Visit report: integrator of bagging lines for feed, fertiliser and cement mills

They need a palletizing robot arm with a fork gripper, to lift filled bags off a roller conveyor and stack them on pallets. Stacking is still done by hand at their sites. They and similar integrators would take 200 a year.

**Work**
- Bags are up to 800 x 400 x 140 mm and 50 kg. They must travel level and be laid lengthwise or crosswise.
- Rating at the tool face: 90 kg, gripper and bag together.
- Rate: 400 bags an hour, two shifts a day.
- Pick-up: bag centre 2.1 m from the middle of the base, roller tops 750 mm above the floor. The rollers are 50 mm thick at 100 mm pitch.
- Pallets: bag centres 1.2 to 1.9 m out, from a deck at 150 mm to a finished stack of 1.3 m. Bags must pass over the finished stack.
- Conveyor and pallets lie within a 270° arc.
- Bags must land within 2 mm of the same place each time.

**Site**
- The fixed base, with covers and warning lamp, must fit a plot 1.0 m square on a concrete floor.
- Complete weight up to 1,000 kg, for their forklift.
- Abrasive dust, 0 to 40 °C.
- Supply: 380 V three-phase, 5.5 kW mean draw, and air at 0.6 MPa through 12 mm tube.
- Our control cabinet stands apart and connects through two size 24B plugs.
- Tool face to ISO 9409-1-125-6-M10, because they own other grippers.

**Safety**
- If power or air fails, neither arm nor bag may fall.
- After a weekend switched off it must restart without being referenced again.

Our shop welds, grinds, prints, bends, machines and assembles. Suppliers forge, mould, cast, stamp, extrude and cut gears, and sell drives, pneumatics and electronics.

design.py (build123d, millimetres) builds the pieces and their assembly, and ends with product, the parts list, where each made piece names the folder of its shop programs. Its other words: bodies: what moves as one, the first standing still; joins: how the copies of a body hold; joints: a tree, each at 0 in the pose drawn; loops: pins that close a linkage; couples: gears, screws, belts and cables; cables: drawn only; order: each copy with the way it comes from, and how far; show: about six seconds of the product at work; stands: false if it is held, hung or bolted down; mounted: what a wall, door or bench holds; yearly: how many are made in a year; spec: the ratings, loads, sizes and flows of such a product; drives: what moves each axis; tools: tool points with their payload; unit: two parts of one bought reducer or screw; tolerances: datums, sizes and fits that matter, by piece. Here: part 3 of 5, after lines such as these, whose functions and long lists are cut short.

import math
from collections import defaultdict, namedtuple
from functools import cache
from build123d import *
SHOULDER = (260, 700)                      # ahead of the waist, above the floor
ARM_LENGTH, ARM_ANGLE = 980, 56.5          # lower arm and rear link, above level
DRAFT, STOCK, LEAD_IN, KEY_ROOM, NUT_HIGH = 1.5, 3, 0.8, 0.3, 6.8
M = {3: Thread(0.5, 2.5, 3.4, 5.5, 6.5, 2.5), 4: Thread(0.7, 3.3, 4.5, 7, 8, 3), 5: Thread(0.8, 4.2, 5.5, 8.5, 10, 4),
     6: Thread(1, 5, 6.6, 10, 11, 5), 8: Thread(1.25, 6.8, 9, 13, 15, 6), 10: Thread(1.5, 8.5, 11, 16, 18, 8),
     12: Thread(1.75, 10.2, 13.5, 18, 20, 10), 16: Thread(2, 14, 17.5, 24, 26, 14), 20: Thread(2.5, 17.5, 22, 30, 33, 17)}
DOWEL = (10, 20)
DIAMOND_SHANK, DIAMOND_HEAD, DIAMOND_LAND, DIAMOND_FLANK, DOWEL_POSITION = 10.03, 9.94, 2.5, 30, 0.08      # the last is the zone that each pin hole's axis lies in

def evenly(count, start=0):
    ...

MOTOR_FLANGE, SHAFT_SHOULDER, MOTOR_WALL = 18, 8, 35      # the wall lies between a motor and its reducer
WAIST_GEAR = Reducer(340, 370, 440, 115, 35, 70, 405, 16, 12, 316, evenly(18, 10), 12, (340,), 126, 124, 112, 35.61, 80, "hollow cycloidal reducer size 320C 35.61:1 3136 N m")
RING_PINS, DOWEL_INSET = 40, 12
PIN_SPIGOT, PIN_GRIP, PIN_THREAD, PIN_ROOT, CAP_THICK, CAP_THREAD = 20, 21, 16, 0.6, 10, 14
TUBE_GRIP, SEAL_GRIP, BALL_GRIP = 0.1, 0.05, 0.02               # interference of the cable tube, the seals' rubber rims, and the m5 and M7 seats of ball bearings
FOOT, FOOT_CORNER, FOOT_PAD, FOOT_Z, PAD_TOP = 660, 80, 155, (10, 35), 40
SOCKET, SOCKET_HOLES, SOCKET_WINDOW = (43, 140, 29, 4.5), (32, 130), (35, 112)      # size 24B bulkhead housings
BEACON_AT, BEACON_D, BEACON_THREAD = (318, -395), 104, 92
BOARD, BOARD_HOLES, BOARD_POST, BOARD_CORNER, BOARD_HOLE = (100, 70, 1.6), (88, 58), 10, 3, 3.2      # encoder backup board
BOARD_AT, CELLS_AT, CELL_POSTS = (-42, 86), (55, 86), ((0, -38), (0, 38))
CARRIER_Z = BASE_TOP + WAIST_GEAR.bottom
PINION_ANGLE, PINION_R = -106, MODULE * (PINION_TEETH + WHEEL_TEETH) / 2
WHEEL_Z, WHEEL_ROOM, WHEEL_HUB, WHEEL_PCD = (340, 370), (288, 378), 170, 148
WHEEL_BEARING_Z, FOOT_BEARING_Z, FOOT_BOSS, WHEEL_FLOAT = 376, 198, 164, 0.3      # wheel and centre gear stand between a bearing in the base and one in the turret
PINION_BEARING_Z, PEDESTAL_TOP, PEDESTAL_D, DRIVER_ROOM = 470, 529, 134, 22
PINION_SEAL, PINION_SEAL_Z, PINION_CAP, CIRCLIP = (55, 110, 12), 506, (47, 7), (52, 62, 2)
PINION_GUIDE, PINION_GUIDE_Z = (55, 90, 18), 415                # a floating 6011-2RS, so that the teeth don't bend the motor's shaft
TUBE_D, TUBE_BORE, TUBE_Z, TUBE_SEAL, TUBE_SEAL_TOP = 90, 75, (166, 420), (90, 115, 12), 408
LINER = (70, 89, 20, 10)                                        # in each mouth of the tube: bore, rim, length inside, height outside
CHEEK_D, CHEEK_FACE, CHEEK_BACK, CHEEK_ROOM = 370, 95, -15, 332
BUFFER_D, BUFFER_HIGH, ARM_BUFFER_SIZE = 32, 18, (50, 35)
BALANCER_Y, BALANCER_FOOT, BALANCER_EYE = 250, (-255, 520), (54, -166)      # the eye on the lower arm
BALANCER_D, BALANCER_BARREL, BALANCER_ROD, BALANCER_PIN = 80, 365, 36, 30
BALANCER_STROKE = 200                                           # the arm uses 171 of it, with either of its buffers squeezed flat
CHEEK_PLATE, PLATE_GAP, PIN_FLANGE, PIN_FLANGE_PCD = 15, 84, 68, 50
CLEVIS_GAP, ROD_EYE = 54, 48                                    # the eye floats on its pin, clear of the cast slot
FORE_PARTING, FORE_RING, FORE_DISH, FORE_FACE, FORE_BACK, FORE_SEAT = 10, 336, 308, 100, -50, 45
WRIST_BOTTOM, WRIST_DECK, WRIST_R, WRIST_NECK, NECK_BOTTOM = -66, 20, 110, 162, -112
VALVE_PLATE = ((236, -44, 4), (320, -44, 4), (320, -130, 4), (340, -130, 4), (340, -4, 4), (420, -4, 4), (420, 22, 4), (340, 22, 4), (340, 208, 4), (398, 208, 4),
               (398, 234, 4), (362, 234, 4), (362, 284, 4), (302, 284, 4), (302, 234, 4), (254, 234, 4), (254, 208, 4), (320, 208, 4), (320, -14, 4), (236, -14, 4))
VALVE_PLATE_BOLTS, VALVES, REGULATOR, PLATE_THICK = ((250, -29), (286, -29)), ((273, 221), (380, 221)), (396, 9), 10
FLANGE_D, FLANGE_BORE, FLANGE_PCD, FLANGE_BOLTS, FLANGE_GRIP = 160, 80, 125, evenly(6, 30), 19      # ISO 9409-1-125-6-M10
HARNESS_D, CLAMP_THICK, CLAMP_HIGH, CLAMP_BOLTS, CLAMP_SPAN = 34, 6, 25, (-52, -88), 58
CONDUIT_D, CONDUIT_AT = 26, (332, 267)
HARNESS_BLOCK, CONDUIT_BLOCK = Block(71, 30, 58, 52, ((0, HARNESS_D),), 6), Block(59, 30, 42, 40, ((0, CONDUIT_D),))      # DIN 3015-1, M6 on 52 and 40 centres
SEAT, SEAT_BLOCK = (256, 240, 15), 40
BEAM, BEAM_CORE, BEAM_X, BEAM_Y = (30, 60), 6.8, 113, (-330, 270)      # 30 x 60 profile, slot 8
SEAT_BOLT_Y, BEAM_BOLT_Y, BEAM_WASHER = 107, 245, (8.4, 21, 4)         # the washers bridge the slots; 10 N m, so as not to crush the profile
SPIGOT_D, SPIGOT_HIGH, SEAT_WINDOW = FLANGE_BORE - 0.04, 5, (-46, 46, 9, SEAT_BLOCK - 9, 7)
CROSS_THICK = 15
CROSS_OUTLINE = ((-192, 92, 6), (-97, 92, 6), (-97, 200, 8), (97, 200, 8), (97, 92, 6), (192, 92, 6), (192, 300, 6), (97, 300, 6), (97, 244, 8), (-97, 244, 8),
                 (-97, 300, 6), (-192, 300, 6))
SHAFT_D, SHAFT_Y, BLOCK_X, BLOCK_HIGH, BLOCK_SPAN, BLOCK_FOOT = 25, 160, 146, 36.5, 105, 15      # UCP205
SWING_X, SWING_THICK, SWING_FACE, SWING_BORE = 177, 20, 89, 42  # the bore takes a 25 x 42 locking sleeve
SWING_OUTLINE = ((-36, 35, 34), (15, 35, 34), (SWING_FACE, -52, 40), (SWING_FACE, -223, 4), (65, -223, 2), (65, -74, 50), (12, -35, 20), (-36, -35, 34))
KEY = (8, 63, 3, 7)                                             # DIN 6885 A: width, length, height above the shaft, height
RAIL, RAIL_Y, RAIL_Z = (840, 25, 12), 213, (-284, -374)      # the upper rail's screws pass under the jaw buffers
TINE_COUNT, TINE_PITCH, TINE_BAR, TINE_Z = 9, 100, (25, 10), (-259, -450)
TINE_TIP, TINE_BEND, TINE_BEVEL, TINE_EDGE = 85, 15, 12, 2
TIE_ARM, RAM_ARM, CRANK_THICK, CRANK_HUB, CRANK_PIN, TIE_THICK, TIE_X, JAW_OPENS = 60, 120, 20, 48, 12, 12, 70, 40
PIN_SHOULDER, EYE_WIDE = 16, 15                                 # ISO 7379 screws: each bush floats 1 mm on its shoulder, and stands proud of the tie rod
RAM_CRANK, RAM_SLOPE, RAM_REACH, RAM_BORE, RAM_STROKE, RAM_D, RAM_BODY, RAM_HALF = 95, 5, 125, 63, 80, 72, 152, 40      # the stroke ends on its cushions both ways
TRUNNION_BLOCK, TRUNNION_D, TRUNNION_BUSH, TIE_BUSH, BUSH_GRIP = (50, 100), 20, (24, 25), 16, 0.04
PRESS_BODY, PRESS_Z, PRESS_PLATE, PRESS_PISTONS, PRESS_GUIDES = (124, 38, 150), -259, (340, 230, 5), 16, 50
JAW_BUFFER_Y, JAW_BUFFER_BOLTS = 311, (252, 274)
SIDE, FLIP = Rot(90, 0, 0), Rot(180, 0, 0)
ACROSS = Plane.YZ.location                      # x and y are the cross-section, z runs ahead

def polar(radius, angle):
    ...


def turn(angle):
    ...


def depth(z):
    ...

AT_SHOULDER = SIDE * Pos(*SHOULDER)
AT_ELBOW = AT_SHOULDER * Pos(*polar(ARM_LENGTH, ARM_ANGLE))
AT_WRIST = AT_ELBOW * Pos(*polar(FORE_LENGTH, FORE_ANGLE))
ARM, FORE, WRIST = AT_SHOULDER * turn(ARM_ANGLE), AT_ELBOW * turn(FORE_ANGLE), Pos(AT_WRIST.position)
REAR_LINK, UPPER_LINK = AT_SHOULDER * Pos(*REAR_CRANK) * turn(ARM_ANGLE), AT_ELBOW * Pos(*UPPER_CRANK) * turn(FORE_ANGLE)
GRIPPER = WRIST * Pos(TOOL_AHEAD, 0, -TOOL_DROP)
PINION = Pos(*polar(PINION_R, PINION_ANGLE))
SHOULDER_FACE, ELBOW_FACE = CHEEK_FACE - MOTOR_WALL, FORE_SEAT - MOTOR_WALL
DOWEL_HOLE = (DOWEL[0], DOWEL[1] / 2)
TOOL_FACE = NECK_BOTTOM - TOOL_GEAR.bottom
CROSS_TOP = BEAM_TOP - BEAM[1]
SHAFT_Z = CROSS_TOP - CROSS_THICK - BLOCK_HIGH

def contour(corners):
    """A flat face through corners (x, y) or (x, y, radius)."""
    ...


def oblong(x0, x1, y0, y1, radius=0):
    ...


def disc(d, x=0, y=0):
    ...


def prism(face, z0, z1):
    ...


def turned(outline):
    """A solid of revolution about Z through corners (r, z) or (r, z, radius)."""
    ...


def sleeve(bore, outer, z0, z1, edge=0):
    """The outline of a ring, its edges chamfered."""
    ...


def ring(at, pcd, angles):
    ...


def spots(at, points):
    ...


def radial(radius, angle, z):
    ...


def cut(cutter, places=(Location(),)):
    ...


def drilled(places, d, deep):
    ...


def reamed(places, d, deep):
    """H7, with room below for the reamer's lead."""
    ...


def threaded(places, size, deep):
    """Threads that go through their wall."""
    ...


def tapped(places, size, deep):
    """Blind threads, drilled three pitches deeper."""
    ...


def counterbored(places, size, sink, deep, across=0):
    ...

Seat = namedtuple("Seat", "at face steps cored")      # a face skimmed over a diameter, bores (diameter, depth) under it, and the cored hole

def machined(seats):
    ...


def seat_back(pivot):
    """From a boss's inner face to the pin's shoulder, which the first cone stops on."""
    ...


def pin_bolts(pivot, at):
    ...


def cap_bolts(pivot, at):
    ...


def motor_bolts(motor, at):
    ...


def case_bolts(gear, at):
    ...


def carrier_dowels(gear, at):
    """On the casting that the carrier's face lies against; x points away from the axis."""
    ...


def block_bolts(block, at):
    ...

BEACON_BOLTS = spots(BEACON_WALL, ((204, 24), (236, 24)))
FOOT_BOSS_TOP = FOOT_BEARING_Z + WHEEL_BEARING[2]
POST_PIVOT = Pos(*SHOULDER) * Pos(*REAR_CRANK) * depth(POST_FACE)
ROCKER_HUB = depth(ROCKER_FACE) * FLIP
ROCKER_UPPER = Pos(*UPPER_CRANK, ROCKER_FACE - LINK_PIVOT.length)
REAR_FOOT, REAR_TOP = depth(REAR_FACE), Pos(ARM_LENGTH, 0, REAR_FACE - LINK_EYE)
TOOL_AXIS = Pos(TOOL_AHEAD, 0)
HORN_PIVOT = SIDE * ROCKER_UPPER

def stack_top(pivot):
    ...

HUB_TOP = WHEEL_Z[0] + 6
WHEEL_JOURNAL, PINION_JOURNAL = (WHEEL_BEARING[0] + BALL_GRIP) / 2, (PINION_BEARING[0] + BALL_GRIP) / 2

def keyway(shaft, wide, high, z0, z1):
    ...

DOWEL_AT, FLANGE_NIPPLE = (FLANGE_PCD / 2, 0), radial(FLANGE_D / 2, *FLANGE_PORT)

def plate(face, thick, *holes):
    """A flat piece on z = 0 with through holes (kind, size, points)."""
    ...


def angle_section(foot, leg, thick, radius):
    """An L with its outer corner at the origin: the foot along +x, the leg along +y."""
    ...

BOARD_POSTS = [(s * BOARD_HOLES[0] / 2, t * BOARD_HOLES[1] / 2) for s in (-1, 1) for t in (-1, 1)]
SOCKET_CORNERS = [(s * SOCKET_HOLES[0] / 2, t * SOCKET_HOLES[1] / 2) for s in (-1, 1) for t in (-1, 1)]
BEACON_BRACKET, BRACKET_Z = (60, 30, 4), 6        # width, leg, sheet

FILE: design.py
BEACON_CORNER = Pos(220, 2 - FOOT / 2, BRACKET_Z) * turn(-90)
BEACON_SOLE = ((34, -30, 10), (96, 68, 20), (96, 146, 28), (38, 146, 28), (38, 60, 10), (22, 30, 6))        # outward from the base, and along it
BEACON_STUDS = [(BEACON_AT[0] + x, BEACON_AT[1]) for x in (-32, 32)]


def make_beacon_bracket():
    wide, leg, thick = BEACON_BRACKET
    with BuildPart() as bracket:
        extrude(BEACON_CORNER * Plane.XZ.offset(-wide / 2).location * angle_section(3 * thick, leg, thick, thick), amount=wide)
        add(BEACON_CORNER * prism(contour(((3 * thick, -wide / 2), *BEACON_SOLE, (3 * thick, wide / 2))), 0, thick))
        drilled([place * depth(thick) for place in BEACON_BOLTS], M[6].clear, thick + 1)
        drilled(spots(depth(BRACKET_Z + thick), BEACON_STUDS), M[5].clear, thick + 1)
    return bracket.part


def make_clamp_plate():
    tail, half = CLAMP_BOLTS[1] - 14, CLAMP_SPAN / 2 + 9
    face = contour(((tail, -16, 4), (-16, -16, 6), (-16, -half, 4), (16, -half, 4), (16, half, 4), (-16, half, 4), (-16, 16, 6), (tail, 16, 4)))
    return plate(face, CLAMP_THICK, (drilled, M[8].clear, [(x, 0) for x in CLAMP_BOLTS]), (threaded, 6, [(0, s * CLAMP_SPAN / 2) for s in (-1, 1)]))


VALVE_BOLTS = [(x + s * 11, y) for x, y in VALVES for s in (-1, 1)] + [(REGULATOR[0] + s * 14, REGULATOR[1]) for s in (-1, 1)]

def make_valve_plate():
    return plate(contour(VALVE_PLATE), PLATE_THICK, (drilled, M[8].clear, VALVE_PLATE_BOLTS), (threaded, 4, VALVE_BOLTS),
                 (threaded, 6, [(CONDUIT_AT[0] + s * CONDUIT_BLOCK.span / 2, CONDUIT_AT[1]) for s in (-1, 1)]))


BOARD_PLUGS = [(-27 + 18 * k, 24) for k in range(4)] + [(30, -24)]      # four encoders, the cells


def make_backup_board():
    return plate(oblong(-BOARD[0] / 2, BOARD[0] / 2, -BOARD[1] / 2, BOARD[1] / 2, BOARD_CORNER), BOARD[2], (drilled, BOARD_HOLE, BOARD_POSTS))


# ================================================================ gripper
SEAT_BOLTS = [(s * BEAM_X, t * SEAT_BOLT_Y) for s in (-1, 1) for t in (-1, 1)]
PRESS_BOLTS, PRESS_SINK = ((-28, 0), (28, 0)), 9
TINE_X = [TINE_PITCH * (k - (TINE_COUNT - 1) / 2) for k in range(TINE_COUNT)]
TIE_LEAN = math.degrees(math.asin(TIE_ARM / SHAFT_Y))
NEAR_CRANK, FAR_CRANK = TIE_LEAN - 90 + JAW_OPENS / 2, TIE_LEAN + 90 - JAW_OPENS / 2
NEAR_SHAFT, FAR_SHAFT = Pos(-SHAFT_Y, SHAFT_Z), Pos(SHAFT_Y, SHAFT_Z)
RAM_PIN, NEAR_PIN, FAR_PIN = [(shaft * Pos(*polar(*crank))).position
                              for shaft, *crank in ((NEAR_SHAFT, RAM_ARM, RAM_CRANK), (NEAR_SHAFT, TIE_ARM, NEAR_CRANK), (FAR_SHAFT, TIE_ARM, FAR_CRANK))]
TRUNNION = RAM_PIN + Vector(*polar(RAM_REACH, 180 - RAM_SLOPE))
TIE_LENGTH = (FAR_PIN - NEAR_PIN).length
TRUNNION_BOLTS = [(TRUNNION.X + s * 15, CROSS_TOP + BEAM[1] / 2 + t * 15) for s in (-1, 1) for t in (-1, 1)]
RAM_CRANK_X, TIE_CRANK_X = -PIN_SHOULDER / 2 - CRANK_THICK, TIE_X - CRANK_THICK
MANIFOLD_BOLTS = (-96, -64)
SHAFT_HALF, SHAFT_PLAY = 200, 0.02


def make_seat_plate():
    wide, long, thick = SEAT
    with BuildPart() as seat:
        extrude(oblong(-wide / 2, wide / 2, -long / 2, long / 2, 4), amount=-thick)
        Cylinder(SPIGOT_D / 2, SPIGOT_HIGH, align=(Align.CENTER, Align.CENTER, Align.MIN))
        chamfer(seat.edges().group_by(Axis.Z)[-1], LEAD_IN)
        drilled(ring(Location(), FLANGE_PCD, FLANGE_BOLTS), M[10].clear, thick + 1)
        drilled(spots(Location(), SEAT_BOLTS), M[8].clear, thick + 1)
        counterbored(spots(depth(SPIGOT_HIGH), PRESS_BOLTS), 8, PRESS_SINK, SPIGOT_HIGH + thick + 1)
        reamed([Pos(*DOWEL_AT)], DOWEL[0], thick + 1)
    return seat.part


def make_seat_block():
    with BuildPart() as block:
        Box(BEAM[0], SEAT[1], SEAT_BLOCK, align=(Align.CENTER, Align.CENTER, Align.MIN))
        cut(ACROSS * prism(oblong(*SEAT_WINDOW), -BEAM[0], BEAM[0]))
        drilled([Pos(0, s * SEAT_BOLT_Y, SEAT_BLOCK) for s in (-1, 1)], M[8].clear, SEAT_BLOCK + 1)
        tapped([ACROSS * Pos(y, SEAT_BLOCK / 2, BEAM[0] / 2) for y in MANIFOLD_BOLTS], 5, 13)
    return block.part


def beam_section():
    """The outline and the hollows of the 30 x 60 profile, about its middle."""
    wide, high = BEAM[0] / 2, BEAM[1] / 2
    slot = ((-4, 0), (-4, 2.5), (-8, 2.5), (-8, 4.5), (-3.5, 9), (3.5, 9), (8, 4.5), (8, 2.5), (4, 2.5), (4, 0))
    half = [(u, v - high) for u, v in slot] + [(wide, -high)] + [(wide - v, y + u) for y in (-15, 15) for u, v in slot] + [(wide, high)]
    hollows = [[(x, y + dy) for x, y in (polar(BEAM_CORE / 2, a) for a in evenly(12))] for dy in (-15, 15)]
    return half + [(-x, -y) for x, y in half], hollows + [[(-12, -4), (-7, -4), (-3, -8), (3, -8), (7, -4), (12, -4), (12, 4), (7, 4), (3, 8), (-3, 8), (-7, 4), (-12, 4)]]


def make_beam():
    outline, hollows = beam_section()
    with BuildPart() as beam:
        with BuildSketch(Plane.XZ.offset(-BEAM_Y[0])):
            Polygon(*outline, align=None)
            for hollow in hollows:
                Polygon(*hollow, align=None, mode=Mode.SUBTRACT)
        extrude(amount=BEAM_Y[0] - BEAM_Y[1])
        drilled([Pos(0, s * y, BEAM[1] / 2) for s in (-1, 1) for y in (SEAT_BOLT_Y, BEAM_BOLT_Y)], M[8].clear, BEAM[1] + 1)
        drilled([ACROSS * Pos(y, z - CROSS_TOP - BEAM[1] / 2, BEAM[0] / 2) for y, z in TRUNNION_BOLTS], M[8].clear, BEAM[0] + 1)
    return beam.part


def make_cross_plate():
    both = [(s * BEAM_X, y) for s in (-1, 1) for y in (SEAT_BOLT_Y, BEAM_BOLT_Y)]
    blocks = [(s * BLOCK_X, SHAFT_Y + t * BLOCK_SPAN / 2) for s in (-1, 1) for t in (-1, 1)]
    buffers = [(s * SWING_X, y) for s in (-1, 1) for y in JAW_BUFFER_BOLTS]
    return plate(contour(CROSS_OUTLINE), CROSS_THICK, (threaded, 8, both), (threaded, 10, blocks), (threaded, 6, buffers))


def shaft_cranks(near):
    """(piece, x, angle) of each crank on a jaw shaft."""
    return [("Ram crank", RAM_CRANK_X, RAM_CRANK), ("Tie crank", TIE_CRANK_X, NEAR_CRANK)] if near else [("Tie crank", TIE_CRANK_X, FAR_CRANK)]


def key_at(x, angle):
    return depth(x + KEY[1] / 2) * turn(angle) * Pos(SHAFT_D / 2 + KEY[2] - KEY[3], 0) * Rot(0, 90, 0)


def shaft_key():
    with BuildPart() as key:
        with BuildSketch():
            SlotOverall(KEY[1], KEY[0])
        extrude(amount=KEY[3])
    return key.part


def jaw_shaft(near):
    with BuildPart() as shaft:
        Cylinder(SHAFT_D / 2 - SHAFT_PLAY, 2 * SHAFT_HALF)
        cut(shaft_key(), [key_at(x, angle) for _, x, angle in shaft_cranks(near)])
    return shaft.part


def make_driven_jaw_shaft():
    return jaw_shaft(True)


def make_far_jaw_shaft():
    return jaw_shaft(False)


SWING_BOLTS = [Pos(SWING_FACE, z - SHAFT_Z, SWING_THICK / 2) * Rot(0, 90, 0) for z in RAIL_Z]


def make_swing_arm():
    with BuildPart() as arm:
        add(plate(contour(SWING_OUTLINE), SWING_THICK))
        machined([Seat(depth(SWING_THICK), 0, ((SWING_BORE, SWING_THICK + 0.5),), 0)])
        drilled(SWING_BOLTS, M[8].clear, 25)
    return arm.part


def crank_face(arm):
    """Two tangents from the hub to the eye."""
    hub, tip = CRANK_HUB / 2, CRANK_PIN + 1
    angle = math.degrees(math.acos((hub - tip) / arm))
    with BuildSketch() as face:
        with BuildLine():
            back, front = CenterArc((0, 0), hub, angle, 360 - 2 * angle), CenterArc((arm, 0), tip, -angle, 2 * angle)
            Line(back @ 1, front @ 0)
            Line(front @ 1, back @ 0)
        make_face()
    return face.face()


def jaw_crank(arm):
    """The hub is as long as its key, whose flank bears 96 MPa at the holding torque."""
    with BuildPart() as crank:
        extrude(crank_face(arm), amount=CRANK_THICK, dir=(0, 0, 1))
        extrude(disc(CRANK_HUB), amount=KEY[1])
        reamed([FLIP], SHAFT_D, KEY[1] + 1)
        cut(keyway(SHAFT_D, KEY[0], KEY[2], -1, KEY[1] + 1))
        threaded([Pos(arm, 0) * FLIP], 10, CRANK_THICK + 1)
        threaded([radial(CRANK_HUB / 2, 180, KEY[1] / 2)], 6, 14)
    return crank.part


def make_ram_crank():
    return jaw_crank(RAM_ARM)


def make_tie_crank():
    return jaw_crank(TIE_ARM)


def make_tie_rod():
    return plate(oblong(-13, TIE_LENGTH + 13, -13, 13, 12), TIE_THICK, (reamed, TIE_BUSH, [(0, 0), (TIE_LENGTH, 0)]))


TRUNNION_THICK = BEAM_X - BEAM[0] / 2 - RAM_HALF - 0.5


def make_trunnion_block():
    wide, high = TRUNNION_BLOCK
    with BuildPart() as block:
        Box(wide, high, TRUNNION_THICK, align=(Align.CENTER, Align.MIN, Align.MIN))
        reamed([Pos(0, TRUNNION.Y - CROSS_TOP, TRUNNION_THICK)], TRUNNION_BUSH[0], TRUNNION_THICK + 1)
        tapped([Pos(y - TRUNNION.X, z - CROSS_TOP, TRUNNION_THICK) for y, z in TRUNNION_BOLTS], 8, 18)
    return block.part


def make_rail():
    long, high, thick = RAIL
    return plate(oblong(-long / 2, long / 2, -high / 2, high / 2), thick, (drilled, M[6].clear, [(x, 0) for x in TINE_X]), (threaded, 8, [(s * SWING_X, 0) for s in (-1, 1)]))


TINE_FOOT, TINE_LEG = RAIL_Y - TINE_TIP, TINE_Z[0] - TINE_Z[1]


def make_tine():
    """Heel at the origin; the tip is bevelled to slide under a bag."""
    wide, thick = TINE_BAR
    with BuildPart() as tine:
        extrude(Plane.XZ.offset(-wide / 2) * angle_section(TINE_FOOT, TINE_LEG, thick, TINE_BEND), amount=wide)
        cut(Pos(TINE_FOOT, 0, TINE_EDGE) * Rot(0, TINE_BEVEL, 0) * prism(oblong(-60, 10, -wide, wide), 0, 20))
        threaded([Pos(0, 0, z - TINE_Z[1]) * Rot(0, -90, 0) for z in RAIL_Z], 6, thick + 1)
    return tine.part


PRESS_ROD_BOLTS = [(s * 33, t * 11) for s in (-1, 1) for t in (-1, 1)]


def make_press_plate():
    long, wide, thick = PRESS_PLATE
    access = [polar(FLANGE_PCD / 2, angle) for angle in FLANGE_BOLTS]      # for the flange screws
    return plate(oblong(-long / 2, long / 2, -wide / 2, wide / 2, 20), thick, (drilled, M[6].clear, PRESS_ROD_BOLTS), (drilled, 20, access))


BUFFER_BRACKET, BUFFER_BEND = (30, 74, 54, 4), 5        # width, foot, leg, sheet
BUFFER_DROP = CROSS_TOP - CROSS_THICK - SHAFT_Z


def make_buffer_bracket():
    wide, foot, leg, thick = BUFFER_BRACKET
    with BuildPart() as bracket:
        extrude(Plane.XZ.offset(-wide / 2) * angle_section(foot, leg, thick, BUFFER_BEND), amount=wide)
        drilled([Pos(JAW_BUFFER_Y + thick - y, 0, thick) for y in JAW_BUFFER_BOLTS], M[6].clear, thick + 1)
        drilled([Pos(0, 0, BUFFER_DROP) * Rot(0, -90, 0)], M[8].clear, thick + 1)
    return bracket.part


# ================================================================ bought: fasteners, bearings, seals
def socket_screw(size, length):
    """ISO 4762."""
    head, edge = M[size].head / 2, size / 10
    with BuildPart() as screw:
        add(turned(((0, -length), (size / 2 - 0.6, -length), (size / 2, 0.6 - length), (size / 2, 0), (head, 0), (head, size - edge), (head - edge, size), (0, size))))
        with BuildSketch(Plane.XY.offset(size)):
            RegularPolygon(M[size].key / 2, 6, major_radius=False)
        extrude(amount=-0.55 * size, mode=Mode.SUBTRACT)
    return screw.part


def set_screw(size, length):
    """ISO 4026."""
    with BuildPart() as screw:
        add(turned(((0, -length), (size / 2 - 0.6, -length), (size / 2, 0.6 - length), (size / 2, 0), (0, 0))))
        with BuildSketch():
            RegularPolygon(size / 4, 6, major_radius=False)
        extrude(amount=-size / 2, mode=Mode.SUBTRACT)
    return screw.part


def hexagon(across, z0, z1, bore=0):
    with BuildPart() as nut:
        with BuildSketch(Plane.XY.offset(z0)):
            RegularPolygon(across / 2, 6, major_radius=False)
            if bore:
                Circle(bore / 2, mode=Mode.SUBTRACT)
        extrude(amount=z1 - z0)
    return nut.part


def washer(bore, outer, thick):
    return turned(sleeve(bore, outer, 0, thick))


def dowel(d, long):
    """ISO 2338."""
    r, edge = d / 2, d / 10
    return turned(((0, 0), (r - edge, 0), (r, edge), (r, long - edge), (r - edge, long), (0, long)))


def diamond_pin():
    """Its shank is a drive fit, s6 in H7. Its head bears on two lands, at +y and -y."""
    (d, long), shank, head = DOWEL, DIAMOND_SHANK / 2, DIAMOND_HEAD / 2
    edge, lean = d / 10, math.tan(math.radians(DIAMOND_FLANK))
    waist = DIAMOND_LAND / 2 + lean * math.sqrt(head ** 2 - DIAMOND_LAND ** 2 / 4)
    with BuildPart() as pin:
        add(turned(((0, 0), (shank - edge, 0), (shank, edge), (shank, long / 2), (head, long / 2), (head, long - edge), (head - edge, long), (0, long))))
        with BuildSketch(Plane.XY.offset(long / 2)):
            Circle(d)
            Polygon((waist, 0), (0, waist / lean), (-waist, 0), (0, -waist / lean), align=None, mode=Mode.SUBTRACT)
        extrude(amount=long / 2, mode=Mode.SUBTRACT)
    return pin.part


def grease_nipple():
    """DIN 71412 A."""
    with BuildPart() as nipple:
        add(turned(((0, -5.5), (3.4, -5.5), (4, -4.9), (4, 0), (2.9, 4), (2.4, 7.5), (3.25, 9, 0.8), (2.2, 12), (0, 12))))
        add(hexagon(9, 0, 4))
    return nipple.part


def circlip():
    with BuildPart() as clip:
        add(washer(*CIRCLIP))
        cut(prism(oblong(0, CIRCLIP[1], -3, 3), -1, CIRCLIP[2] + 1))
    return clip.part


def weld_stud():
    return turned(((0, -BOARD_POST), (3, -BOARD_POST), (3, 0), (1.5, 0), (1.5, -7), (0, -7)))


def shoulder_screw():
    """ISO 7379, 12 on M10."""
    grip = PIN_SHOULDER
    with BuildPart() as screw:
        add(turned(((0, -16), (5, -16), (5, 0), (CRANK_PIN / 2 - 0.02, 0), (CRANK_PIN / 2 - 0.02, grip), (9, grip), (9, grip + 9), (0, grip + 9))))
        cut(hexagon(6, grip + 4, grip + 10))
    return screw.part


def taper_ring(pivot, cone):
    """The cone with its rollers, or the cup; the cone's back face lies on z = 0."""
    r0, r1, wide, front = pivot.journal / 2, pivot.outer / 2, pivot.wide, pivot.wide - pivot.cup
    large, small = r1 - 0.22 * (r1 - r0), r1 - 0.42 * (r1 - r0)
    if cone:
        return turned(((r0 + 1, 0), (r0 + 6, 0), (r0 + 6, 1), (large - 0.04, 1), (small - 0.04, wide - 1), (r0 + 5, wide - 1), (r0 + 5, wide), (r0 + 1, wide),
                       (r0, wide - 1), (r0, 1)))
    mouth = large + (small - large) * (front - 1) / (wide - 2)
    return turned(((mouth, front), (r1 - 0.5, front), (r1, front + 0.5), (r1, wide - 0.5), (r1 - 0.5, wide), (small, wide), (small, wide - 1)))


def ball_ring(sizes, inner, sealed=False):
    bore, outer, wide = sizes
    middle, ball = (bore + outer) / 4, (outer - bore) / 8
    if inner:
        return turned(((bore / 2, 0), (middle - ball, 0), (middle - ball, wide / 2 - ball), (middle + ball, wide / 2 - ball), (middle + ball, wide / 2 + ball),
                       (middle - ball, wide / 2 + ball), (middle - ball, wide), (bore / 2, wide)))
    r0, r1, z0, z1 = middle + (0.1 - ball if sealed else ball / 2), middle + ball + 0.04, wide / 2 - ball - 0.04, wide / 2 + ball + 0.04
    return turned(((r0, 0), (outer / 2, 0), (outer / 2, wide), (r0, wide), (r0, z1), (r1, z1), (r1, z0), (r0, z0)))


def lip_seal(bore, outer, wide, z=0):
    r0, r1, top = bore / 2, (outer + SEAL_GRIP) / 2, z + wide
    return turned(((r0 + 1.5, z), (r1, z), (r1, top), (r1 - 2, top), (r1 - 2, z + 2), (r0 + 2.5, z + 2), (r0 + 2, top - 1), (r0 + 0.8, top - 1), (r0 - 0.2, top - 2.5)))


def bore_cap():
    r, high = (PINION_CAP[0] + SEAL_GRIP) / 2, PINION_CAP[1]
    return turned(((0, 0), (r, 0), (r, high - 1), (r - 0.5, high), (r - 2, high), (r - 2, 2), (0, 2)))


def tube_liner():
    """From the tube's end face; the cables slide on its rounded mouth."""
    bore, rim, inside, high = LINER
    tight = (TUBE_BORE + SEAL_GRIP) / 2
    return turned(((bore / 2 + 1, -inside), (tight - 0.5, -inside), (tight, 2 - inside), (tight, 0), (rim / 2, 0), (rim / 2, high, 1), (bore / 2, high, 8),
                   (bore / 2, 4 - inside)))


def lock_nut(pivot):
    with BuildPart() as nut:
        add(turned(sleeve(pivot.journal, pivot.nut, 0, pivot.nut_high, 0.5)))
        with PolarLocations(pivot.nut / 2, 4):
            Box(5, 6, 3 * pivot.nut_high, mode=Mode.SUBTRACT)
    return nut.part


def buffer(d=BUFFER_D, high=BUFFER_HIGH, stud=12):
    return turned(((0, -stud), (4, -stud), (4, 0), (d / 2, 0), (d / 2, high, 3), (0, high)))


# ================================================================ bought: servo motors, from the flange's face
def motor_frame(motor):
    half, notch, long = motor.side / 2, motor.pcd / 8 ** 0.5 - M[motor.bolt].head / 2 - 3, motor.length
    quarter = ((half - 1, 2 - notch, 3), (half - 1, notch - 2, 3), (notch, notch, 6))
    section = contour([(*tuple(Vector(x, y).rotate(Axis.Z, angle))[:2], r) for angle in evenly(4) for x, y, r in quarter])
    with BuildPart() as frame:
        extrude(oblong(-half, half, -half, half, half / 7), amount=MOTOR_FLANGE)
        add(prism(disc(motor.spigot - 0.03), -3, 0))
        add(prism(section, MOTOR_FLANGE, long))
        add(turned(((0, long), (motor.cap / 2, long), (motor.cap / 2 - 3, long + motor.cap_high, 8), (0, long + motor.cap_high))))
        add(prism(oblong(0, half - 6, -motor.plug * 0.7, motor.plug * 0.7, 3), long, long + motor.cap_high - 4))
        flutes = [turn(angle) * Pos(half - 1, y * notch / 4) for angle in evenly(4) for y in (-3, -2, 2, 3)]
        for z0, z1 in ((MOTOR_FLANGE + 10, 0.72 * long - 4), (0.72 * long + 4, long - 8)):
            cut(prism(oblong(-3, 3, -notch / 14, notch / 14), z0, z1), flutes)
        cut(prism(oblong(half - 2, half, -half, half), 0.78 * long, 0.78 * long + 1.5), [turn(angle) for angle in evenly(4)])       # the brake housing's seam
        head = prism(disc(motor.side / 20), long, long + 4) - hexagon(motor.side / 40, long + 1, long + 5)
        add([turn(angle) * Pos(notch - 7, notch - 7) * head for angle in evenly(4)])
        cut(prism(disc(0.8 * motor.side), 20, long - 12))
        cut(prism(disc(0.44 * motor.side), 2, long - 1))
        cut(prism(disc(motor.shaft + 6), -4, long + 1))
        cut(prism(disc(motor.cap - 16), long, long + motor.cap_high - 4))
        drilled(motor_bolts(motor, depth(MOTOR_FLANGE)), M[motor.bolt].clear, MOTOR_FLANGE + 1)
    return frame.part


def motor_stator(motor):
    return turned(sleeve(0.5 * motor.side, 0.8 * motor.side, 26, motor.length - 62, 5))


def motor_rotor(motor):
    shaft, journal, magnets, long = motor.shaft / 2, motor.shaft / 2 + 2.5, 0.25 * motor.side - 1, motor.length
    with BuildPart() as rotor:
        add(turned(((0, -motor.reach), (shaft - 1, -motor.reach), (shaft, 1 - motor.reach), (shaft, -SHAFT_SHOULDER), (journal, -SHAFT_SHOULDER), (journal, 14.05),
                    (journal + 3, 14.05),
                    (journal + 3, 34), (magnets, 34), (magnets, long - 70), (journal + 3, long - 70), (journal + 3, long - 13.05), (journal, long - 13.05),
                    (journal, long - 1), (5, long - 1),
                    (5, long + 16), (0, long + 16))))
        add(prism(oblong(0, shaft + motor.key_high, -motor.key / 2, motor.key / 2), 5 - motor.reach, -SHAFT_SHOULDER - 6))
        drilled([depth(-motor.reach) * FLIP], motor.draw, 2.4 * motor.draw)
    return rotor.part


def motor_bearing(motor):
    return turned(sleeve(motor.shaft + 5.06, 0.44 * motor.side, 0, 12))


def motor_brake(motor):
    return turned(((motor.shaft / 2 + 5.6, motor.length - 54), (0.35 * motor.side, motor.length - 54), (0.35 * motor.side, motor.length - 12),
                   (0.24 * motor.side, motor.length - 12),
                   (0.24 * motor.side, motor.length - 16), (motor.shaft / 2 + 5.6, motor.length - 16)))


def motor_encoder(motor):
    return turned(((5.1, motor.length + 2), (24, motor.length + 2), (24, motor.length), (29, motor.length), (29, motor.length + 21), (0, motor.length + 21),
                   (0, motor.length + 17), (5.1, motor.length + 17)))


def plug_places(motor):
    """The power plug and the feedback plug: z out of the frame, x the way the cable leaves."""
    return [Pos(x, 0, z) * Rot(0, 90, 0) * turn(90 * motor.hand) for x,
            z in ((motor.side / 2 - 1, 0.7 * motor.length), (motor.side / 2 - 6, motor.length + motor.cap_high / 2 - 2))]


def motor_plug(motor):
    d = motor.plug
    with BuildPart() as plug:
        add(prism(oblong(-d / 2 - 1, d / 2 + 1, -d / 2 - 1, d / 2 + 1, 3), 0, 3))
        add(turned(((0, 3), (d / 2 - 1, 3), (d / 2 - 1, 1.25 * d, 6), (0, 1.25 * d))))
        add(depth(0.7 * d) * Rot(0, 90, 0) * turned(((0, 0), (d / 2 - 3, 0), (d / 2 - 3, d), (d / 2, d), (d / 2, 1.9 * d), (d / 2 - 2, 1.9 * d), (d / 2 - 2, 2.9 * d),
                                                     (d / 2 - 1, 2.9 * d),
                                                      (d / 2 - 1, 3.3 * d), (d / 2 - 4, 3.5 * d), (0, 3.5 * d))))
    return plug.part


# ================================================================ bought: reducers, from the carrier's face
def levels(gear):
    """Under the face: the carrier's flange, first bearing, the two discs, second bearing, rear flange, spur gears."""
    return [-round(part * gear.length, 1) for part in (0.2, 0.31, 0.325, 0.455, 0.47, 0.6, 0.615, 0.725, 0.84, 0.86, 0.98)]


def crank_places(gear):
    return [Pos(*polar(gear.crank, angle)) for angle in evenly(3)]


def post_places(gear):
    return [Pos(*polar(gear.crank, angle)) for angle in evenly(3, 60)]


def reducer_case(gear):
    z, bore, pins, body = levels(gear), gear.carrier / 2 + 0.5, 0.475 * gear.carrier, gear.body / 2 - 0.02
    top, seal = -0.07 * gear.length, (gear.carrier + gear.body) / 4
    with BuildPart() as case:
        add(turned(((seal, top), (body, top), (body, -gear.top), (gear.flange / 2, -gear.top), (gear.flange / 2, -gear.bottom), (body, -gear.bottom),
                    (body, 3 - gear.length), (body - 1, 2 - gear.length),
                    (bore, 2 - gear.length), (bore, z[6]), (pins, z[6]), (pins, z[1]), (bore, z[1]), (bore, top - 7), (seal, top - 7))))
        add([place * prism(disc(0.02 * gear.carrier), z[5], z[2]) for place in ring(Location(), 2 * pins, evenly(RING_PINS))])
        cut(turned(sleeve(gear.body - 4.8, gear.body + 2, -gear.bottom - 14, -gear.bottom - 10)))
        drilled(case_bolts(gear, depth(-gear.top)), M[gear.case_bolt].clear, gear.bottom - gear.top + 0.4)
    return case.part


def reducer_carrier(gear):
    z, bore, rim, seat = levels(gear), gear.bore / 2, gear.carrier / 2 - 0.02, 0.44 * gear.carrier
    with BuildPart() as carrier:
        add(turned(((bore, 0), (rim - 1, 0), (rim, -1), (rim, z[0] + 0.5), (seat + 3, z[0] + 0.5), (seat + 3, z[0]), (seat, z[0]), (seat, z[1]), (bore, z[1]))))
        add(turned(((bore, z[6]), (seat, z[6]), (seat, z[7]), (seat + 3, z[7]), (seat + 3, z[8]), (bore, z[8]))))
        add([place * prism(disc(0.15 * gear.carrier), z[6], z[1]) for place in post_places(gear)])
        cut(prism(disc(0.09 * gear.carrier), z[8] - 1, z[0] - 2), crank_places(gear))
        drilled(ring(Location(), gear.pcd, gear.angles), gear.bolt, -z[0] - 1)
        if gear.dowels:
            reamed([at * FLIP for at in carrier_dowels(gear, Location())], *DOWEL_HOLE)
    return carrier.part


def reducer_bearing(gear):
    z = levels(gear)
    return turned(sleeve(0.88 * gear.carrier + 0.06, gear.carrier + 1, 0.03, z[0] - z[1] - 0.03))


def lobes(tip, high):
    """One lobe fewer than the ring has pins."""
    step, radii = 90 / (RING_PINS - 1), (tip - high / 2, tip, tip - high / 2, tip - high)
    points = [polar(radii[k % 4], k * step) for k in range(4 * RING_PINS - 3)]
    return Face(Wire([Edge.make_three_point_arc(*points[k:k + 3]) for k in range(0, len(points) - 1, 2)]))


def reducer_disc(gear):
    z, throw = levels(gear), 0.005 * gear.carrier
    with BuildPart() as cycloid:
        extrude(lobes(0.465 * gear.carrier - throw - 0.2, 2 * throw) - disc(gear.bore + 2 * throw), amount=z[2] - z[3])
        cut(prism(disc(0.12 * gear.carrier), -1, gear.length), crank_places(gear))
        cut(prism(disc(0.15 * gear.carrier + 3 * throw), -1, gear.length), post_places(gear))
    return cycloid.part


def reducer_crank(gear):
    z, throw = levels(gear), 0.005 * gear.carrier
    with BuildPart() as crank:
        add(prism(disc(0.09 * gear.carrier), z[9], z[0] - 2))
        add([prism(disc(0.12 * gear.carrier, throw), z[3], z[2]), prism(disc(0.12 * gear.carrier, -throw), z[5], z[4])])
        add(prism(disc(2 * gear.crank - gear.sun - 1), z[10], z[9]))
    return crank.part


def reducer_seal(gear):
    return lip_seal(gear.carrier, (gear.carrier + gear.body) / 2 - SEAL_GRIP, 6, -0.07 * gear.length - 7)


def reducer_ring(gear):
    """O-ring of 3 mm cord, on the case's spigot."""
    return Solid.make_torus(gear.body / 2 - 0.9, 1.5, Plane.XY.offset(-gear.bottom - 12))


def input_gear(gear, motor, shank, tip):
    """From the motor's flange; keyed to its shaft and drawn on by a screw. tip: the far end of the teeth."""
    end, teeth = -motor.reach - 1, 0.12 * gear.length
    with BuildPart() as pinion:
        add(turned(((motor.shaft / 2, -SHAFT_SHOULDER), (shank / 2 - 1, -SHAFT_SHOULDER), (shank / 2, -SHAFT_SHOULDER - 1), (shank / 2, end - 8),
                    (gear.sun / 2 - 1, end - 14), (gear.sun / 2 - 1, tip + teeth),
                    (gear.sun / 2, tip + teeth), (gear.sun / 2, tip), (M[motor.draw].head / 2 + 0.5, tip), (M[motor.draw].head / 2 + 0.5, end - 13),
                    (M[motor.draw].clear / 2, end - 13),
                    (M[motor.draw].clear / 2, end), (motor.shaft / 2, end))))
        cut(keyway(motor.shaft, motor.key, motor.key_high, end + 2, 0))
    return pinion.part


def centre_gear():
    sun, journal, foot, shoulder = WAIST_GEAR.sun / 2, WHEEL_JOURNAL, FOOT_BEARING_Z + 0.5 - CARRIER_Z, FOOT_BOSS_TOP - CARRIER_Z
    teeth = levels(WAIST_GEAR)[10]
    with BuildPart() as gear:
        add(turned(((49, foot), (journal - 1, foot), (journal, foot + 1), (journal, shoulder), (journal + 3, shoulder), (journal + 3, teeth), (sun, teeth),
                    (sun, 2), (WHEEL_HUB / 2 - 0.02, 2), (WHEEL_HUB / 2 - 0.02, HUB_TOP - CARRIER_Z), (49, HUB_TOP - CARRIER_Z))))
        drilled(ring(depth(HUB_TOP - CARRIER_Z), WHEEL_PCD, evenly(8)), 8, HUB_TOP - CARRIER_Z - 1.9)
    return gear.part


# ================================================================ bought: balancer, pneumatics, fittings
BALANCER_LINE = (Pos(*SHOULDER) * turn(ARM_ANGLE) * Pos(*BALANCER_EYE)).position - Vector(*BALANCER_FOOT)
ALONG = Rot(0, 90, 0)
PISTON, PISTON_OUT = BALANCER_LINE.length - 400, BALANCER_BARREL - 36      # the piston's face from the rear eye: as it stands, and right out


def eye(d, bore, wide):
    return turned(sleeve(bore, d, -wide / 2, wide / 2, 1))


def balancer_barrel():
    with BuildPart() as barrel:
        add(ALONG * turned(((0, 22), (28, 22), (BALANCER_D / 2, 44), (BALANCER_D / 2, BALANCER_BARREL, 6), (0, BALANCER_BARREL))))
        add(eye(58, BALANCER_PIN, PLATE_GAP - 0.4))
        cut(ALONG * prism(disc(BALANCER_D - 16), PISTON_OUT - BALANCER_STROKE, PISTON_OUT + 20))
        cut(ALONG * prism(disc(BALANCER_ROD + 0.08), 200, BALANCER_BARREL + 1))
    return barrel.part


def balancer_rod():
    long = BALANCER_LINE.length
    with BuildPart() as rod:
        add(ALONG * turned(((0, PISTON), (BALANCER_D / 2 - 8.04, PISTON), (BALANCER_D / 2 - 8.04, PISTON + 20), (BALANCER_ROD / 2, PISTON + 20),
                            (BALANCER_ROD / 2, long - 20), (0, long - 20))))
        add(Pos(long, 0) * eye(60, BALANCER_PIN, ROD_EYE))
    return rod.part


def ram_barrel():
    """From its trunnions; the rod points along +x."""
    with BuildPart() as barrel:
        add(ALONG * turned(((0, 15 - RAM_BODY), (RAM_D / 2 + 1, 15 - RAM_BODY, 2), (RAM_D / 2 + 1, 37 - RAM_BODY), (RAM_D / 2 - 2, 37 - RAM_BODY), (RAM_D / 2 - 2, -15),
                            (18, -15), (18, 34), (0, 34))))
        add(prism(oblong(-15, 15, -RAM_D / 2 - 1, RAM_D / 2 + 1, 4), -RAM_HALF, RAM_HALF))
        add(prism(disc(TRUNNION_D - 0.05), -RAM_HALF - 24, RAM_HALF + 24))
        add(Pos(0, RAM_D / 2 - 3) * Rot(-90, 0, 0) * hexagon(17, 0, RAM_VALVE[0] - RAM_D / 2 + 3))
        add(Pos(RAM_PORT[0], 0) * hexagon(17, RAM_D / 2 - 3, RAM_PORT[1]))
        cut(ALONG * prism(disc(RAM_BORE), RAM_PISTON, -15))
        cut(ALONG * prism(disc(20.06), -30, 40))
        heads = ring(ALONG * depth(15 - RAM_BODY), RAM_D - 18, evenly(4, 45))
        cut(turned(sleeve(8.5, 10, -1, 5)), heads)
        cut(hexagon(4, -1, 3), heads)
    return barrel.part


# The valve stands over the trunnions and the rear port lies at the side, so that both pass under the raised forearm and its harness as the tool turns.
RAM_PORT, RAM_PISTON, RAM_VALVE = (26 - RAM_BODY, 50), -35 - RAM_STROKE, (58, 92, -6, 42)


def ram_valve():
    return prism(oblong(-14, 14, *RAM_VALVE[:2], 3), *RAM_VALVE[2:])


def ram_rod():
    piston = RAM_BORE / 2 - 0.05
    with BuildPart() as rod:
        add(ALONG * turned(((0, RAM_PISTON), (piston, RAM_PISTON), (piston, RAM_PISTON + 20), (10, RAM_PISTON + 20), (10, RAM_REACH - 40), (0, RAM_REACH - 40))))
        add(prism(oblong(RAM_REACH - 42, RAM_REACH + 14, -13, 13, 9), -EYE_WIDE / 2, EYE_WIDE / 2))
        drilled([Pos(RAM_REACH, 0, EYE_WIDE / 2)], CRANK_PIN, EYE_WIDE + 1)
    return rod.part


PRESS_DROP = -SEAT[2] - PRESS_Z


def press_body():
    """Guided cylinder with two pistons, hanging from z = 0."""
    wide, thick, long = PRESS_BODY
    with BuildPart() as body:
        extrude(oblong(-wide / 2, wide / 2, -thick / 2, thick / 2, 4), amount=-long)
        for s in (-1, 1):
            cut(prism(disc(25, s * PRESS_PISTONS), 10 - long, -25))
            cut(prism(disc(12.06, s * PRESS_PISTONS), -long - 1, 12 - long))
            cut(prism(disc(12.06, s * PRESS_GUIDES), -long - 1, -24))
        drilled(spots(Location(), PRESS_BOLTS), 8, 18)
    return body.part


def press_rods():
    wide, thick, _ = PRESS_BODY
    with BuildPart() as rods:
        add(prism(oblong(-wide / 2, wide / 2, -thick / 2, thick / 2, 3), -PRESS_DROP, 12 - PRESS_DROP))
        add([prism(disc(12, s * x), 12 - PRESS_DROP, -40) for s in (-1, 1) for x in (PRESS_PISTONS, PRESS_GUIDES)])
        add([prism(disc(24.9, s * PRESS_PISTONS), -55, -40) for s in (-1, 1)])
        drilled(spots(depth(-PRESS_DROP) * FLIP, PRESS_ROD_BOLTS), 6, 12.5)
    return rods.part


def pillow_block():
    """UCP205, hanging: the foot is at +y."""
    with BuildPart() as block:
        extrude(depth(-19) * oblong(-70, 70, BLOCK_HIGH - BLOCK_FOOT, BLOCK_HIGH, 3), amount=38)
        add(prism(contour(((-40, BLOCK_HIGH - 10), (-34, -34, 32), (34, -34, 32), (40, BLOCK_HIGH - 10))), -12, 12))
        cut(turned(((0, -20), (20, -20), (20, -8.05), (26.04, -8.05), (26.04, 8.05), (20, 8.05), (20, 20), (0, 20))))
        drilled([Pos(s * BLOCK_SPAN / 2, BLOCK_HIGH - BLOCK_FOOT) * Rot(90, 0, 0) for s in (-1, 1)], M[10].clear, BLOCK_FOOT + 1)
    return block.part


INSERT_RING = SHAFT_D / 2 + 5
INSERT_SCREW = Pos(0, -INSERT_RING, 16.5) * Rot(90, 0, 0)


def pillow_insert():
    collar = SWING_X - SWING_THICK / 2 - BLOCK_X
    with BuildPart() as insert:
        add(turned(((SHAFT_D / 2, -13), (INSERT_RING, -13), (INSERT_RING, -8), (26, -8), (26, 8), (INSERT_RING, 8), (INSERT_RING, collar), (SHAFT_D / 2, collar))))
        threaded([INSERT_SCREW], 5, 6)
    return insert.part


def locking_sleeve():
    """From the hub's outer face, as its eight screws have drawn it tight on the shaft and in the hub; its two cones are one"""
    bore, outer = SHAFT_D / 2 - SHAFT_PLAY - 0.01, SWING_BORE / 2 + 0.01
    with BuildPart() as lock:
        add(turned(((bore, -SWING_THICK), (outer, -SWING_THICK), (outer, 0), (outer + 3, 0), (outer + 3, 4), (bore, 4))))
        add([at * (prism(disc(M[5].head), 0, 5) - hexagon(M[5].key, 2, 6)) for at in ring(depth(4), 36, evenly(8))])
    return lock.part


def beam_cap():
    with BuildPart() as cap:
        extrude(oblong(-BEAM[0] / 2, BEAM[0] / 2, -BEAM[1] / 2, BEAM[1] / 2, 2), amount=3)
        add([prism(contour([(x, y + dy) for x, y in (polar(BEAM_CORE / 2 + 0.04, a) for a in evenly(12))]), -10, 0) for dy in (-15, 15)])      # tight in the core holes
    return cap.part


def valve_body():
    with BuildPart() as valve:
        extrude(oblong(-17.5, 17.5, -36, 32, 2), amount=24)
        drilled(spots(depth(24), ((-11, 0), (11, 0))), M[4].clear, 25)
    return valve.part


def valve_coil():
    with BuildPart() as coil:
        extrude(depth(1) * oblong(-14, 14, 32, 84, 3), amount=22)
        add(prism(oblong(8, 36, 62, 90, 4), 1, 23))
        add(Pos(0, 84, 12) * Rot(-90, 0, 0) * prism(disc(14), 0, 12))
    return coil.part


def regulator():
    with BuildPart() as unit:
        extrude(oblong(-20, 20, -16, 16, 3), amount=36)
        add(Pos(0, 16, 18) * Rot(-90, 0, 0) * turned(((0, 0), (17, 0), (16, 20), (11, 26), (12, 56, 3), (0, 56))))
        add(Pos(20, 0, 20) * ALONG * turned(((0, 0), (7, 0), (7, 6), (20, 6), (20, 26), (0, 26))))
        drilled(spots(depth(36), ((-14, 0), (14, 0))), M[4].clear, 37)
        cut(prism(disc(8), 36, 80), spots(Location(), ((-14, 0), (14, 0))))
    return unit.part


def manifold():
    with BuildPart() as block:
        extrude(oblong(-30, 30, -15, 15, 3), amount=20)
        add(prism(disc(18), 20, 42))
        drilled(spots(depth(20), ((-16, 0), (16, 0))), M[5].clear, 21)
    return block.part


def cable_way(d, long):
    """Tight on the cable in the middle, flared at both ends."""
    r, z = d / 2, long / 2
    return turned(((0, -z), (1.12 * r, -z), (r, 8 - z), (r, z - 8), (1.12 * r, z), (0, z)))


def saddle():
    """A pipe saddle with a rubber insert that grips the harness, which runs along x."""
    side, foot = HARNESS_D / 2 + 5, CLAMP_SPAN / 2 + 8
    top = CLAMP_HIGH + side
    section = contour(((-foot, 0), (foot, 0), (foot, 2), (side, 2), (side, top, side - 0.5), (-side, top, side - 0.5), (-side, 2), (-foot, 2)))
    with BuildPart() as strap:
        extrude(Plane.YZ * section, amount=14, both=True)
        cut(depth(CLAMP_HIGH) * ALONG * cable_way(HARNESS_D, 28))
        drilled([Pos(0, s * CLAMP_SPAN / 2, 2) for s in (-1, 1)], M[6].clear, 3)
    return strap.part

def block_clamp(block):
    """The cables run along y."""
    with BuildPart() as clamp:
        extrude(oblong(-block.wide / 2, block.wide / 2, -block.long / 2, block.long / 2, 3), amount=block.high)
        for x, d in block.ways:
            cut(Pos(x, 0, block.high / 2) * SIDE * cable_way(d, block.long))
        drilled(block_bolts(block, depth(block.high)), M[6].clear, block.high + 1)
        if block.sink:
            drilled(block_bolts(block, depth(block.high)), M[6].sink, block.sink)
    return clamp.part


def bulkhead_socket():
    wide, long, high, flange = SOCKET
    insert = oblong(0.5 - SOCKET_WINDOW[0] / 2, SOCKET_WINDOW[0] / 2 - 0.5, 1 - SOCKET_WINDOW[1] / 2, SOCKET_WINDOW[1] / 2 - 1, 3)
    with BuildPart() as socket:
        extrude(oblong(-wide / 2, wide / 2, -long / 2, long / 2, 2), amount=flange)
        add([prism(oblong(-wide / 2, wide / 2, 10 - long / 2, long / 2 - 10, 6), flange, high), prism(insert, -16, 0)])
        cut(prism(insert, 14, high + 1))
        drilled(spots(depth(flange), SOCKET_CORNERS), M[4].clear, flange + 1)
    return socket.part


def air_inlet():
    with BuildPart() as union:
        add([hexagon(24, 0, 7), prism(disc(20), -20, 0), prism(disc(19), 7, 20)])
        cut(prism(disc(12), -21, 21))
    return union.part


def beacon_foot():
    with BuildPart() as foot:
        add(turned(((0, 0), (BEACON_D / 2 - 2, 0), (BEACON_D / 2, 36), (0, 36))))
        cut(turned(((0, 13), (BEACON_THREAD / 2 - 3, 13), (BEACON_THREAD / 2 - 3, 26), (BEACON_THREAD / 2, 26), (BEACON_THREAD / 2, 37), (0, 37))))
        drilled([Pos(x - BEACON_AT[0], 0) * FLIP for x, _ in BEACON_STUDS], 5, 13.5)
    return foot.part


def beacon_lens():
    r = BEACON_D / 2
    with BuildPart() as lens:
        add(turned(((12, 28), (BEACON_THREAD / 2, 28), (BEACON_THREAD / 2, 36), (r, 36), (r, 46), (r - 3, 48), (r - 7, 142, 14), (0, 146), (0, 143), (r - 10, 139, 11),
                    (r - 6, 48), (r - 6, 38), (12, 38))))
        rib = SIDE * prism(contour(((r - 4, 47), (r - 1.5, 47), (r - 5, 124), (r - 7.5, 128))), -1.5, 1.5)
        add([turn(angle) * rib for angle in evenly(16, 10)])
    return lens.part


def cell_pack():
    with BuildPart() as pack:
        extrude(oblong(-30, 30, -44, 44, 4), amount=3)
        add(prism(oblong(-30, 30, -30, 30, 4), 3, 30))
        drilled(spots(depth(3), CELL_POSTS), M[3].clear, 4)
    return pack.part


# ================================================================ the build: each copy's place and body, in the order of assembly
PLACES, BODIES, JOINS, SCREWS = defaultdict(list), defaultdict(list, base=[]), [], {}
UP, DOWN, NEAR, FAR, AHEAD, BEHIND = (0, 0, 1), (0, 0, -1), (0, -1, 0), (0, 1, 0), (1, 0, 0), (-1, 0, 0)


def new(piece, body, *places):
    """Adds copies of a piece to a body, and names them."""
    names = [f"{piece}-{len(PLACES[piece]) + k + 1}" for k in range(len(places))]
    PLACES[piece] += places
    BODIES[body] += names
    return names


def copies(piece, shape):
    return [place * shape for place in PLACES[piece]]


def point(at, x=0, y=0, z=0):
    return [round(v, 3) for v in (at * Pos(x, y, z)).position]


def way(at, x=0, y=0, z=1):
    return [round(v, 5) for v in ((at * Pos(x, y, z)).position - at.position).normalized()]


def put(names, side=None, travel=0):
    return {"put": names, "from": list(side), "travel": travel} if side else {"put": names}


def fit(piece, body, at, travel):
    """A piece that comes down its own axis."""
    return put(new(piece, body, at), way(at), travel)


def screws(size, length, body, places):
    SCREWS[f"Screw M{size}x{length}"] = {"bought": f"ISO4762 M{size}x{length}", "finish": "blackened steel"}
    return put(new(f"Screw M{size}x{length}", body, *places), way(places[0]), length + 4)


def on_washers(length, places):
    return [put(new("Beam washer", "gripper", *places), way(places[0]), 15), screws(8, length, "gripper", [at * depth(BEAM_WASHER[2]) for at in places])]


def group(name, steps, side, travel):
    return [{"group": name, "steps": steps}, put(["@" + name], side, travel)]


def joined(how, names, *seats):
    JOINS.extend([name, seat, how] for name, seat in zip(names, seats))
    return names


def pressed(names, *seats):
    return joined("press", names, *seats)


def motor_parts(kind, motor, body, rotor, at, angle=0):
    return [*new(f"{kind} motor frame", body, at), *new(f"{kind} motor stator", body, at), *new(f"{kind} motor rotor", rotor, at * turn(angle)),
            *new(f"{kind} motor bearing", body, at * depth(2), at * depth(motor.length - 13)), *new(f"{kind} motor brake", body, at), *new(f"{kind} motor encoder", body, at),
            *new(f"{kind} motor plug", body, *[at * place for place in plug_places(motor)])]


def reducer_parts(kind, gear, case, carrier, at, case_angle=0):
    z, throw = levels(gear), 0.005 * gear.carrier
    return [*new(f"{kind} reducer case", case, at * turn(case_angle)), *new(f"{kind} reducer carrier", carrier, at), *new(f"{kind} reducer bearing", case, at * depth(z[1]), at * depth(z[7])),
            *new(f"{kind} reducer disc", carrier, at * Pos(throw, 0, z[3]), at * Pos(-throw, 0, z[5])), *new(f"{kind} reducer crank", carrier, *[at * place for place in crank_places(gear)]),
            *new(f"{kind} reducer seal", case, at), *new(f"{kind} reducer ring", case, at)]


def motor_with_gear(joint, kind, motor, body, at, seal, housing):
    """The input seal, then the motor with its reducer's input gear."""
    rotor, draw = f"{joint.lower()} rotor", {10: 35, 5: 25}[motor.draw]
    bench = [put(motor_parts(kind, motor, body, rotor, at)), put(new(f"{joint} input gear", rotor, at), way(at, z=-1), motor.reach),
             screws(motor.draw, draw, rotor, [at * depth(-motor.reach - 14) * FLIP]) | {"travel": 130}]
    return [put(pressed(new(seal, body, at * depth(-7) * FLIP), housing), way(at), 30), *group(f"{joint.lower()} motor", bench, way(at), 200),
            screws(motor.bolt, 35, body, motor_bolts(motor, at * depth(MOTOR_FLANGE))) | {"travel": motor.length + 60}]


def dowels(body, casting, places, size=DOWEL):
    """Pressed half their length into a casting."""
    names = new(f"Dowel {size[0]}x{size[1]}", body, *[at * depth(-size[1] / 2) for at in places])
    return put(pressed(names, *[casting] * len(names)), way(places[0]), size[1])


def diamond(body, seat, at):
    """Pressed in up to its head, with x along the line to the spigot or dowel that it works with."""
    return put(pressed(new("Diamond pin", body, at * depth(-DOWEL[1] / 2)), seat), way(at), DOWEL[1])


def sealed_bearing(kind, pivot, boss, pin, at, casting):
    """A cup is pressed home on the rib, and the seal shuts its cone in; z points into the boss."""
    back = at * depth(seat_back(pivot))
    return [put(pressed(new(f"{kind} bearing cup", boss, back), casting) + new(f"{kind} bearing cone", pin, back), way(at, z=-1), 40),
            put(pressed(new(f"Seal {pivot.collar}x{pivot.outer}", boss, at), casting), way(at, z=-1), 20)]


def bearings(kind, pivot, boss, pin, at, casting):
    """On the bench a boss takes its inner bearing, its seal and the outer cup."""
    return [*sealed_bearing(kind, pivot, boss, pin, at, casting), put(pressed(new(f"{kind} bearing cup", boss, at * depth(stack_top(pivot)) * FLIP), casting), way(at), 40)]


def pin_on(piece, pivot, body, at):
    return [fit(piece, body, at, 30), screws(pivot.bolt, 35, body, pin_bolts(pivot, at * depth(-pivot.gap))) | {"travel": 90}]


def capped(kind, pivot, boss, pin, nut, cap):
    return [fit(f"{kind} lock nut", pin, nut, 30), fit(f"{kind} cap", boss, cap, 30), screws(pivot.cap_bolt, 16, boss, cap_bolts(pivot, cap * depth(CAP_THICK - pivot.cap_bolt)))]


def closed(kind, pivot, boss, pin, at):
    """With the pin in, the spacer and the outer cone slide on; the lock nut clamps them, and the cap shuts them in."""
    top, spacer = at * depth(stack_top(pivot)), {"Link": "Link cone spacer", "Main": "Rocker cone spacer"}[kind]
    return [fit(spacer, pin, at * depth(seat_back(pivot) + pivot.wide), 60), put(new(f"{kind} bearing cone", pin, top * FLIP), way(at), 50),
            *capped(kind, pivot, boss, pin, top, at * depth(pivot.length))]


def harness_clamp(body, at):
    top = at * depth(CLAMP_THICK)
    return [fit("Clamp plate", body, at, 30), screws(8, 16, body, spots(top, [(x, 0) for x in CLAMP_BOLTS])), fit("Harness saddle", body, top, 30),
            screws(6, 8, body, [top * Pos(0, s * CLAMP_SPAN / 2, 2) for s in (-1, 1)])]


def clamp_block(piece, block, body, at):
    return [fit(piece, body, at, 30), screws(6, block.high - block.sink + 8, body, block_bolts(block, at * depth(block.high - block.sink)))]


def jaw_axle(name, shaft, body, near):
    """A jaw's shaft with its cranks, bearing blocks and swing arms."""
    at, half = GRIPPER * ACROSS * (NEAR_SHAFT if near else FAR_SHAFT), GRIPPER * turn(180 * near) * ACROSS * FAR_SHAFT
    steps = [put(new(shaft, body, at))]
    for piece, x, angle in shaft_cranks(near):
        crank = at * depth(x) * turn(angle)
        steps += [fit("Shaft key", body, at * key_at(x, angle), 15), put(new(piece, body, crank), AHEAD, 240),
                  fit("Set screw M6x12", body, crank * radial(SHAFT_D / 2 - SHAFT_PLAY + 12, 180, KEY[1] / 2), 20)]
    for s in (1, -1):
        out = half * Rot(0, 90 - 90 * s, 0)
        block, side = out * depth(BLOCK_X), way(out)
        arm, lock = new("Swing arm", body, half * depth(s * SWING_X - SWING_THICK / 2)), new("Locking sleeve", body, out * depth(SWING_X + SWING_THICK / 2))
        joined("clamp", lock * 2, f"{shaft}-1", *arm)
        steps += [put(new("Pillow block", "gripper", block) + new("Pillow insert", body, block), side, 80),
                  fit("Set screw M5x5", body, block * INSERT_SCREW * depth(-SHAFT_PLAY), 10), put(arm, side, 40), put(lock, side, 40)]
    if not near:
        tie = GRIPPER * ACROSS * Pos(NEAR_PIN) * turn(math.degrees(math.atan2(*tuple(FAR_PIN - NEAR_PIN)[1::-1])))
        eyes = spots(tie * depth(TIE_X + (PIN_SHOULDER - EYE_WIDE) / 2), ((0, 0), (TIE_LENGTH, 0)))
        bushed = [put(new("Tie rod", "tie rod", eyes[0] * depth((EYE_WIDE - TIE_THICK) / 2))), put(pressed(new("Tie rod bush", "tie rod", *eyes), "Tie rod-1", "Tie rod-1"), AHEAD, 20)]
        steps += [*group("tie rod", bushed, AHEAD, 20), fit("Shoulder screw", body, GRIPPER * ACROSS * Pos(FAR_PIN) * depth(TIE_X), 40)]
    feet = [half * Pos(t * BLOCK_SPAN / 2, BLOCK_HIGH - BLOCK_FOOT, s * BLOCK_X) * Rot(90, 0, 0) for s in (-1, 1) for t in (-1, 1)]
    return [*group(name, steps, DOWN, 150), screws(10, 30, "gripper", feet)]


def jaw_fork(name, body, half):
    """Two rails with their tines, screwed inside the swing arms; and the buffers that catch the arms just past the cylinder's stroke."""
    rails = [half * Pos(0, RAIL_Y, z) * Rot(-90, 0, 0) for z in RAIL_Z]
    steps = [put(new("Rail", body, *rails)), put(new("Tine", body, *[half * Pos(x, RAIL_Y, TINE_Z[1]) * turn(-90) for x in TINE_X]), way(half, 0, -1, 0), 30),
             screws(6, 20, body, [rail * Pos(x, 0, RAIL[2]) for rail in rails for x in TINE_X])]
    brackets = [half * Pos(s * SWING_X, JAW_BUFFER_Y + BUFFER_BRACKET[3], CROSS_TOP - CROSS_THICK) * turn(-90) * FLIP for s in (-1, 1)]
    studs = [half * Pos(s * SWING_X, JAW_BUFFER_Y, SHAFT_Z) * Rot(90, 0, 0) for s in (-1, 1)]
    return [*group(name, steps, DOWN, 200), screws(8, 35, body, [half * ACROSS * FAR_SHAFT * depth(s * SWING_X - SWING_THICK / 2) * bolt for s in (-1, 1)
                                                                 for bolt in SWING_BOLTS]),
            put(new("Buffer bracket", "gripper", *brackets), way(half, 0, 1, 0), 80),
            screws(6, 16, "gripper", [at * Pos(JAW_BUFFER_Y + BUFFER_BRACKET[3] - y, 0, BUFFER_BRACKET[3]) for at in brackets for y in JAW_BUFFER_BOLTS]),
            put(new("Jaw buffer", "gripper", *studs), way(studs[0]), 16),
            put(new("Nut M8", "gripper", *[at * depth(-BUFFER_BRACKET[3]) * FLIP for at in studs]), way(half, 0, 1, 0), 15)]


WAIST_AT, SHOULDER_AT, ELBOW_AT = depth(CARRIER_Z), AT_SHOULDER * depth(SHOULDER_FACE), FORE * depth(ELBOW_FACE)
TOOL_AT = WRIST * TOOL_AXIS * depth(TOOL_FACE) * FLIP
MOTOR_1, MOTOR_2 = PINION * depth(PEDESTAL_TOP) * turn(-90), AT_SHOULDER * depth(CHEEK_FACE) * turn(180)
MOTOR_3, MOTOR_4 = FORE * depth(FORE_SEAT), WRIST * TOOL_AXIS * depth(WRIST_DECK) * turn(-90)
PINION_AT, GUIDE_AT, WRIST_PIVOT = PINION * turn(PINION_ANGLE), PINION * depth(PINION_GUIDE_Z), AT_WRIST
P_POST, P_REAR, P_HUB = SIDE * POST_PIVOT, REAR_LINK * REAR_TOP, AT_ELBOW * ROCKER_HUB
P_UPPER, P_HORN = AT_ELBOW * ROCKER_UPPER, WRIST * HORN_PIVOT
BALANCER = SIDE * Pos(*BALANCER_FOOT, -BALANCER_Y) * turn(math.degrees(math.atan2(BALANCER_LINE.Y, BALANCER_LINE.X)))
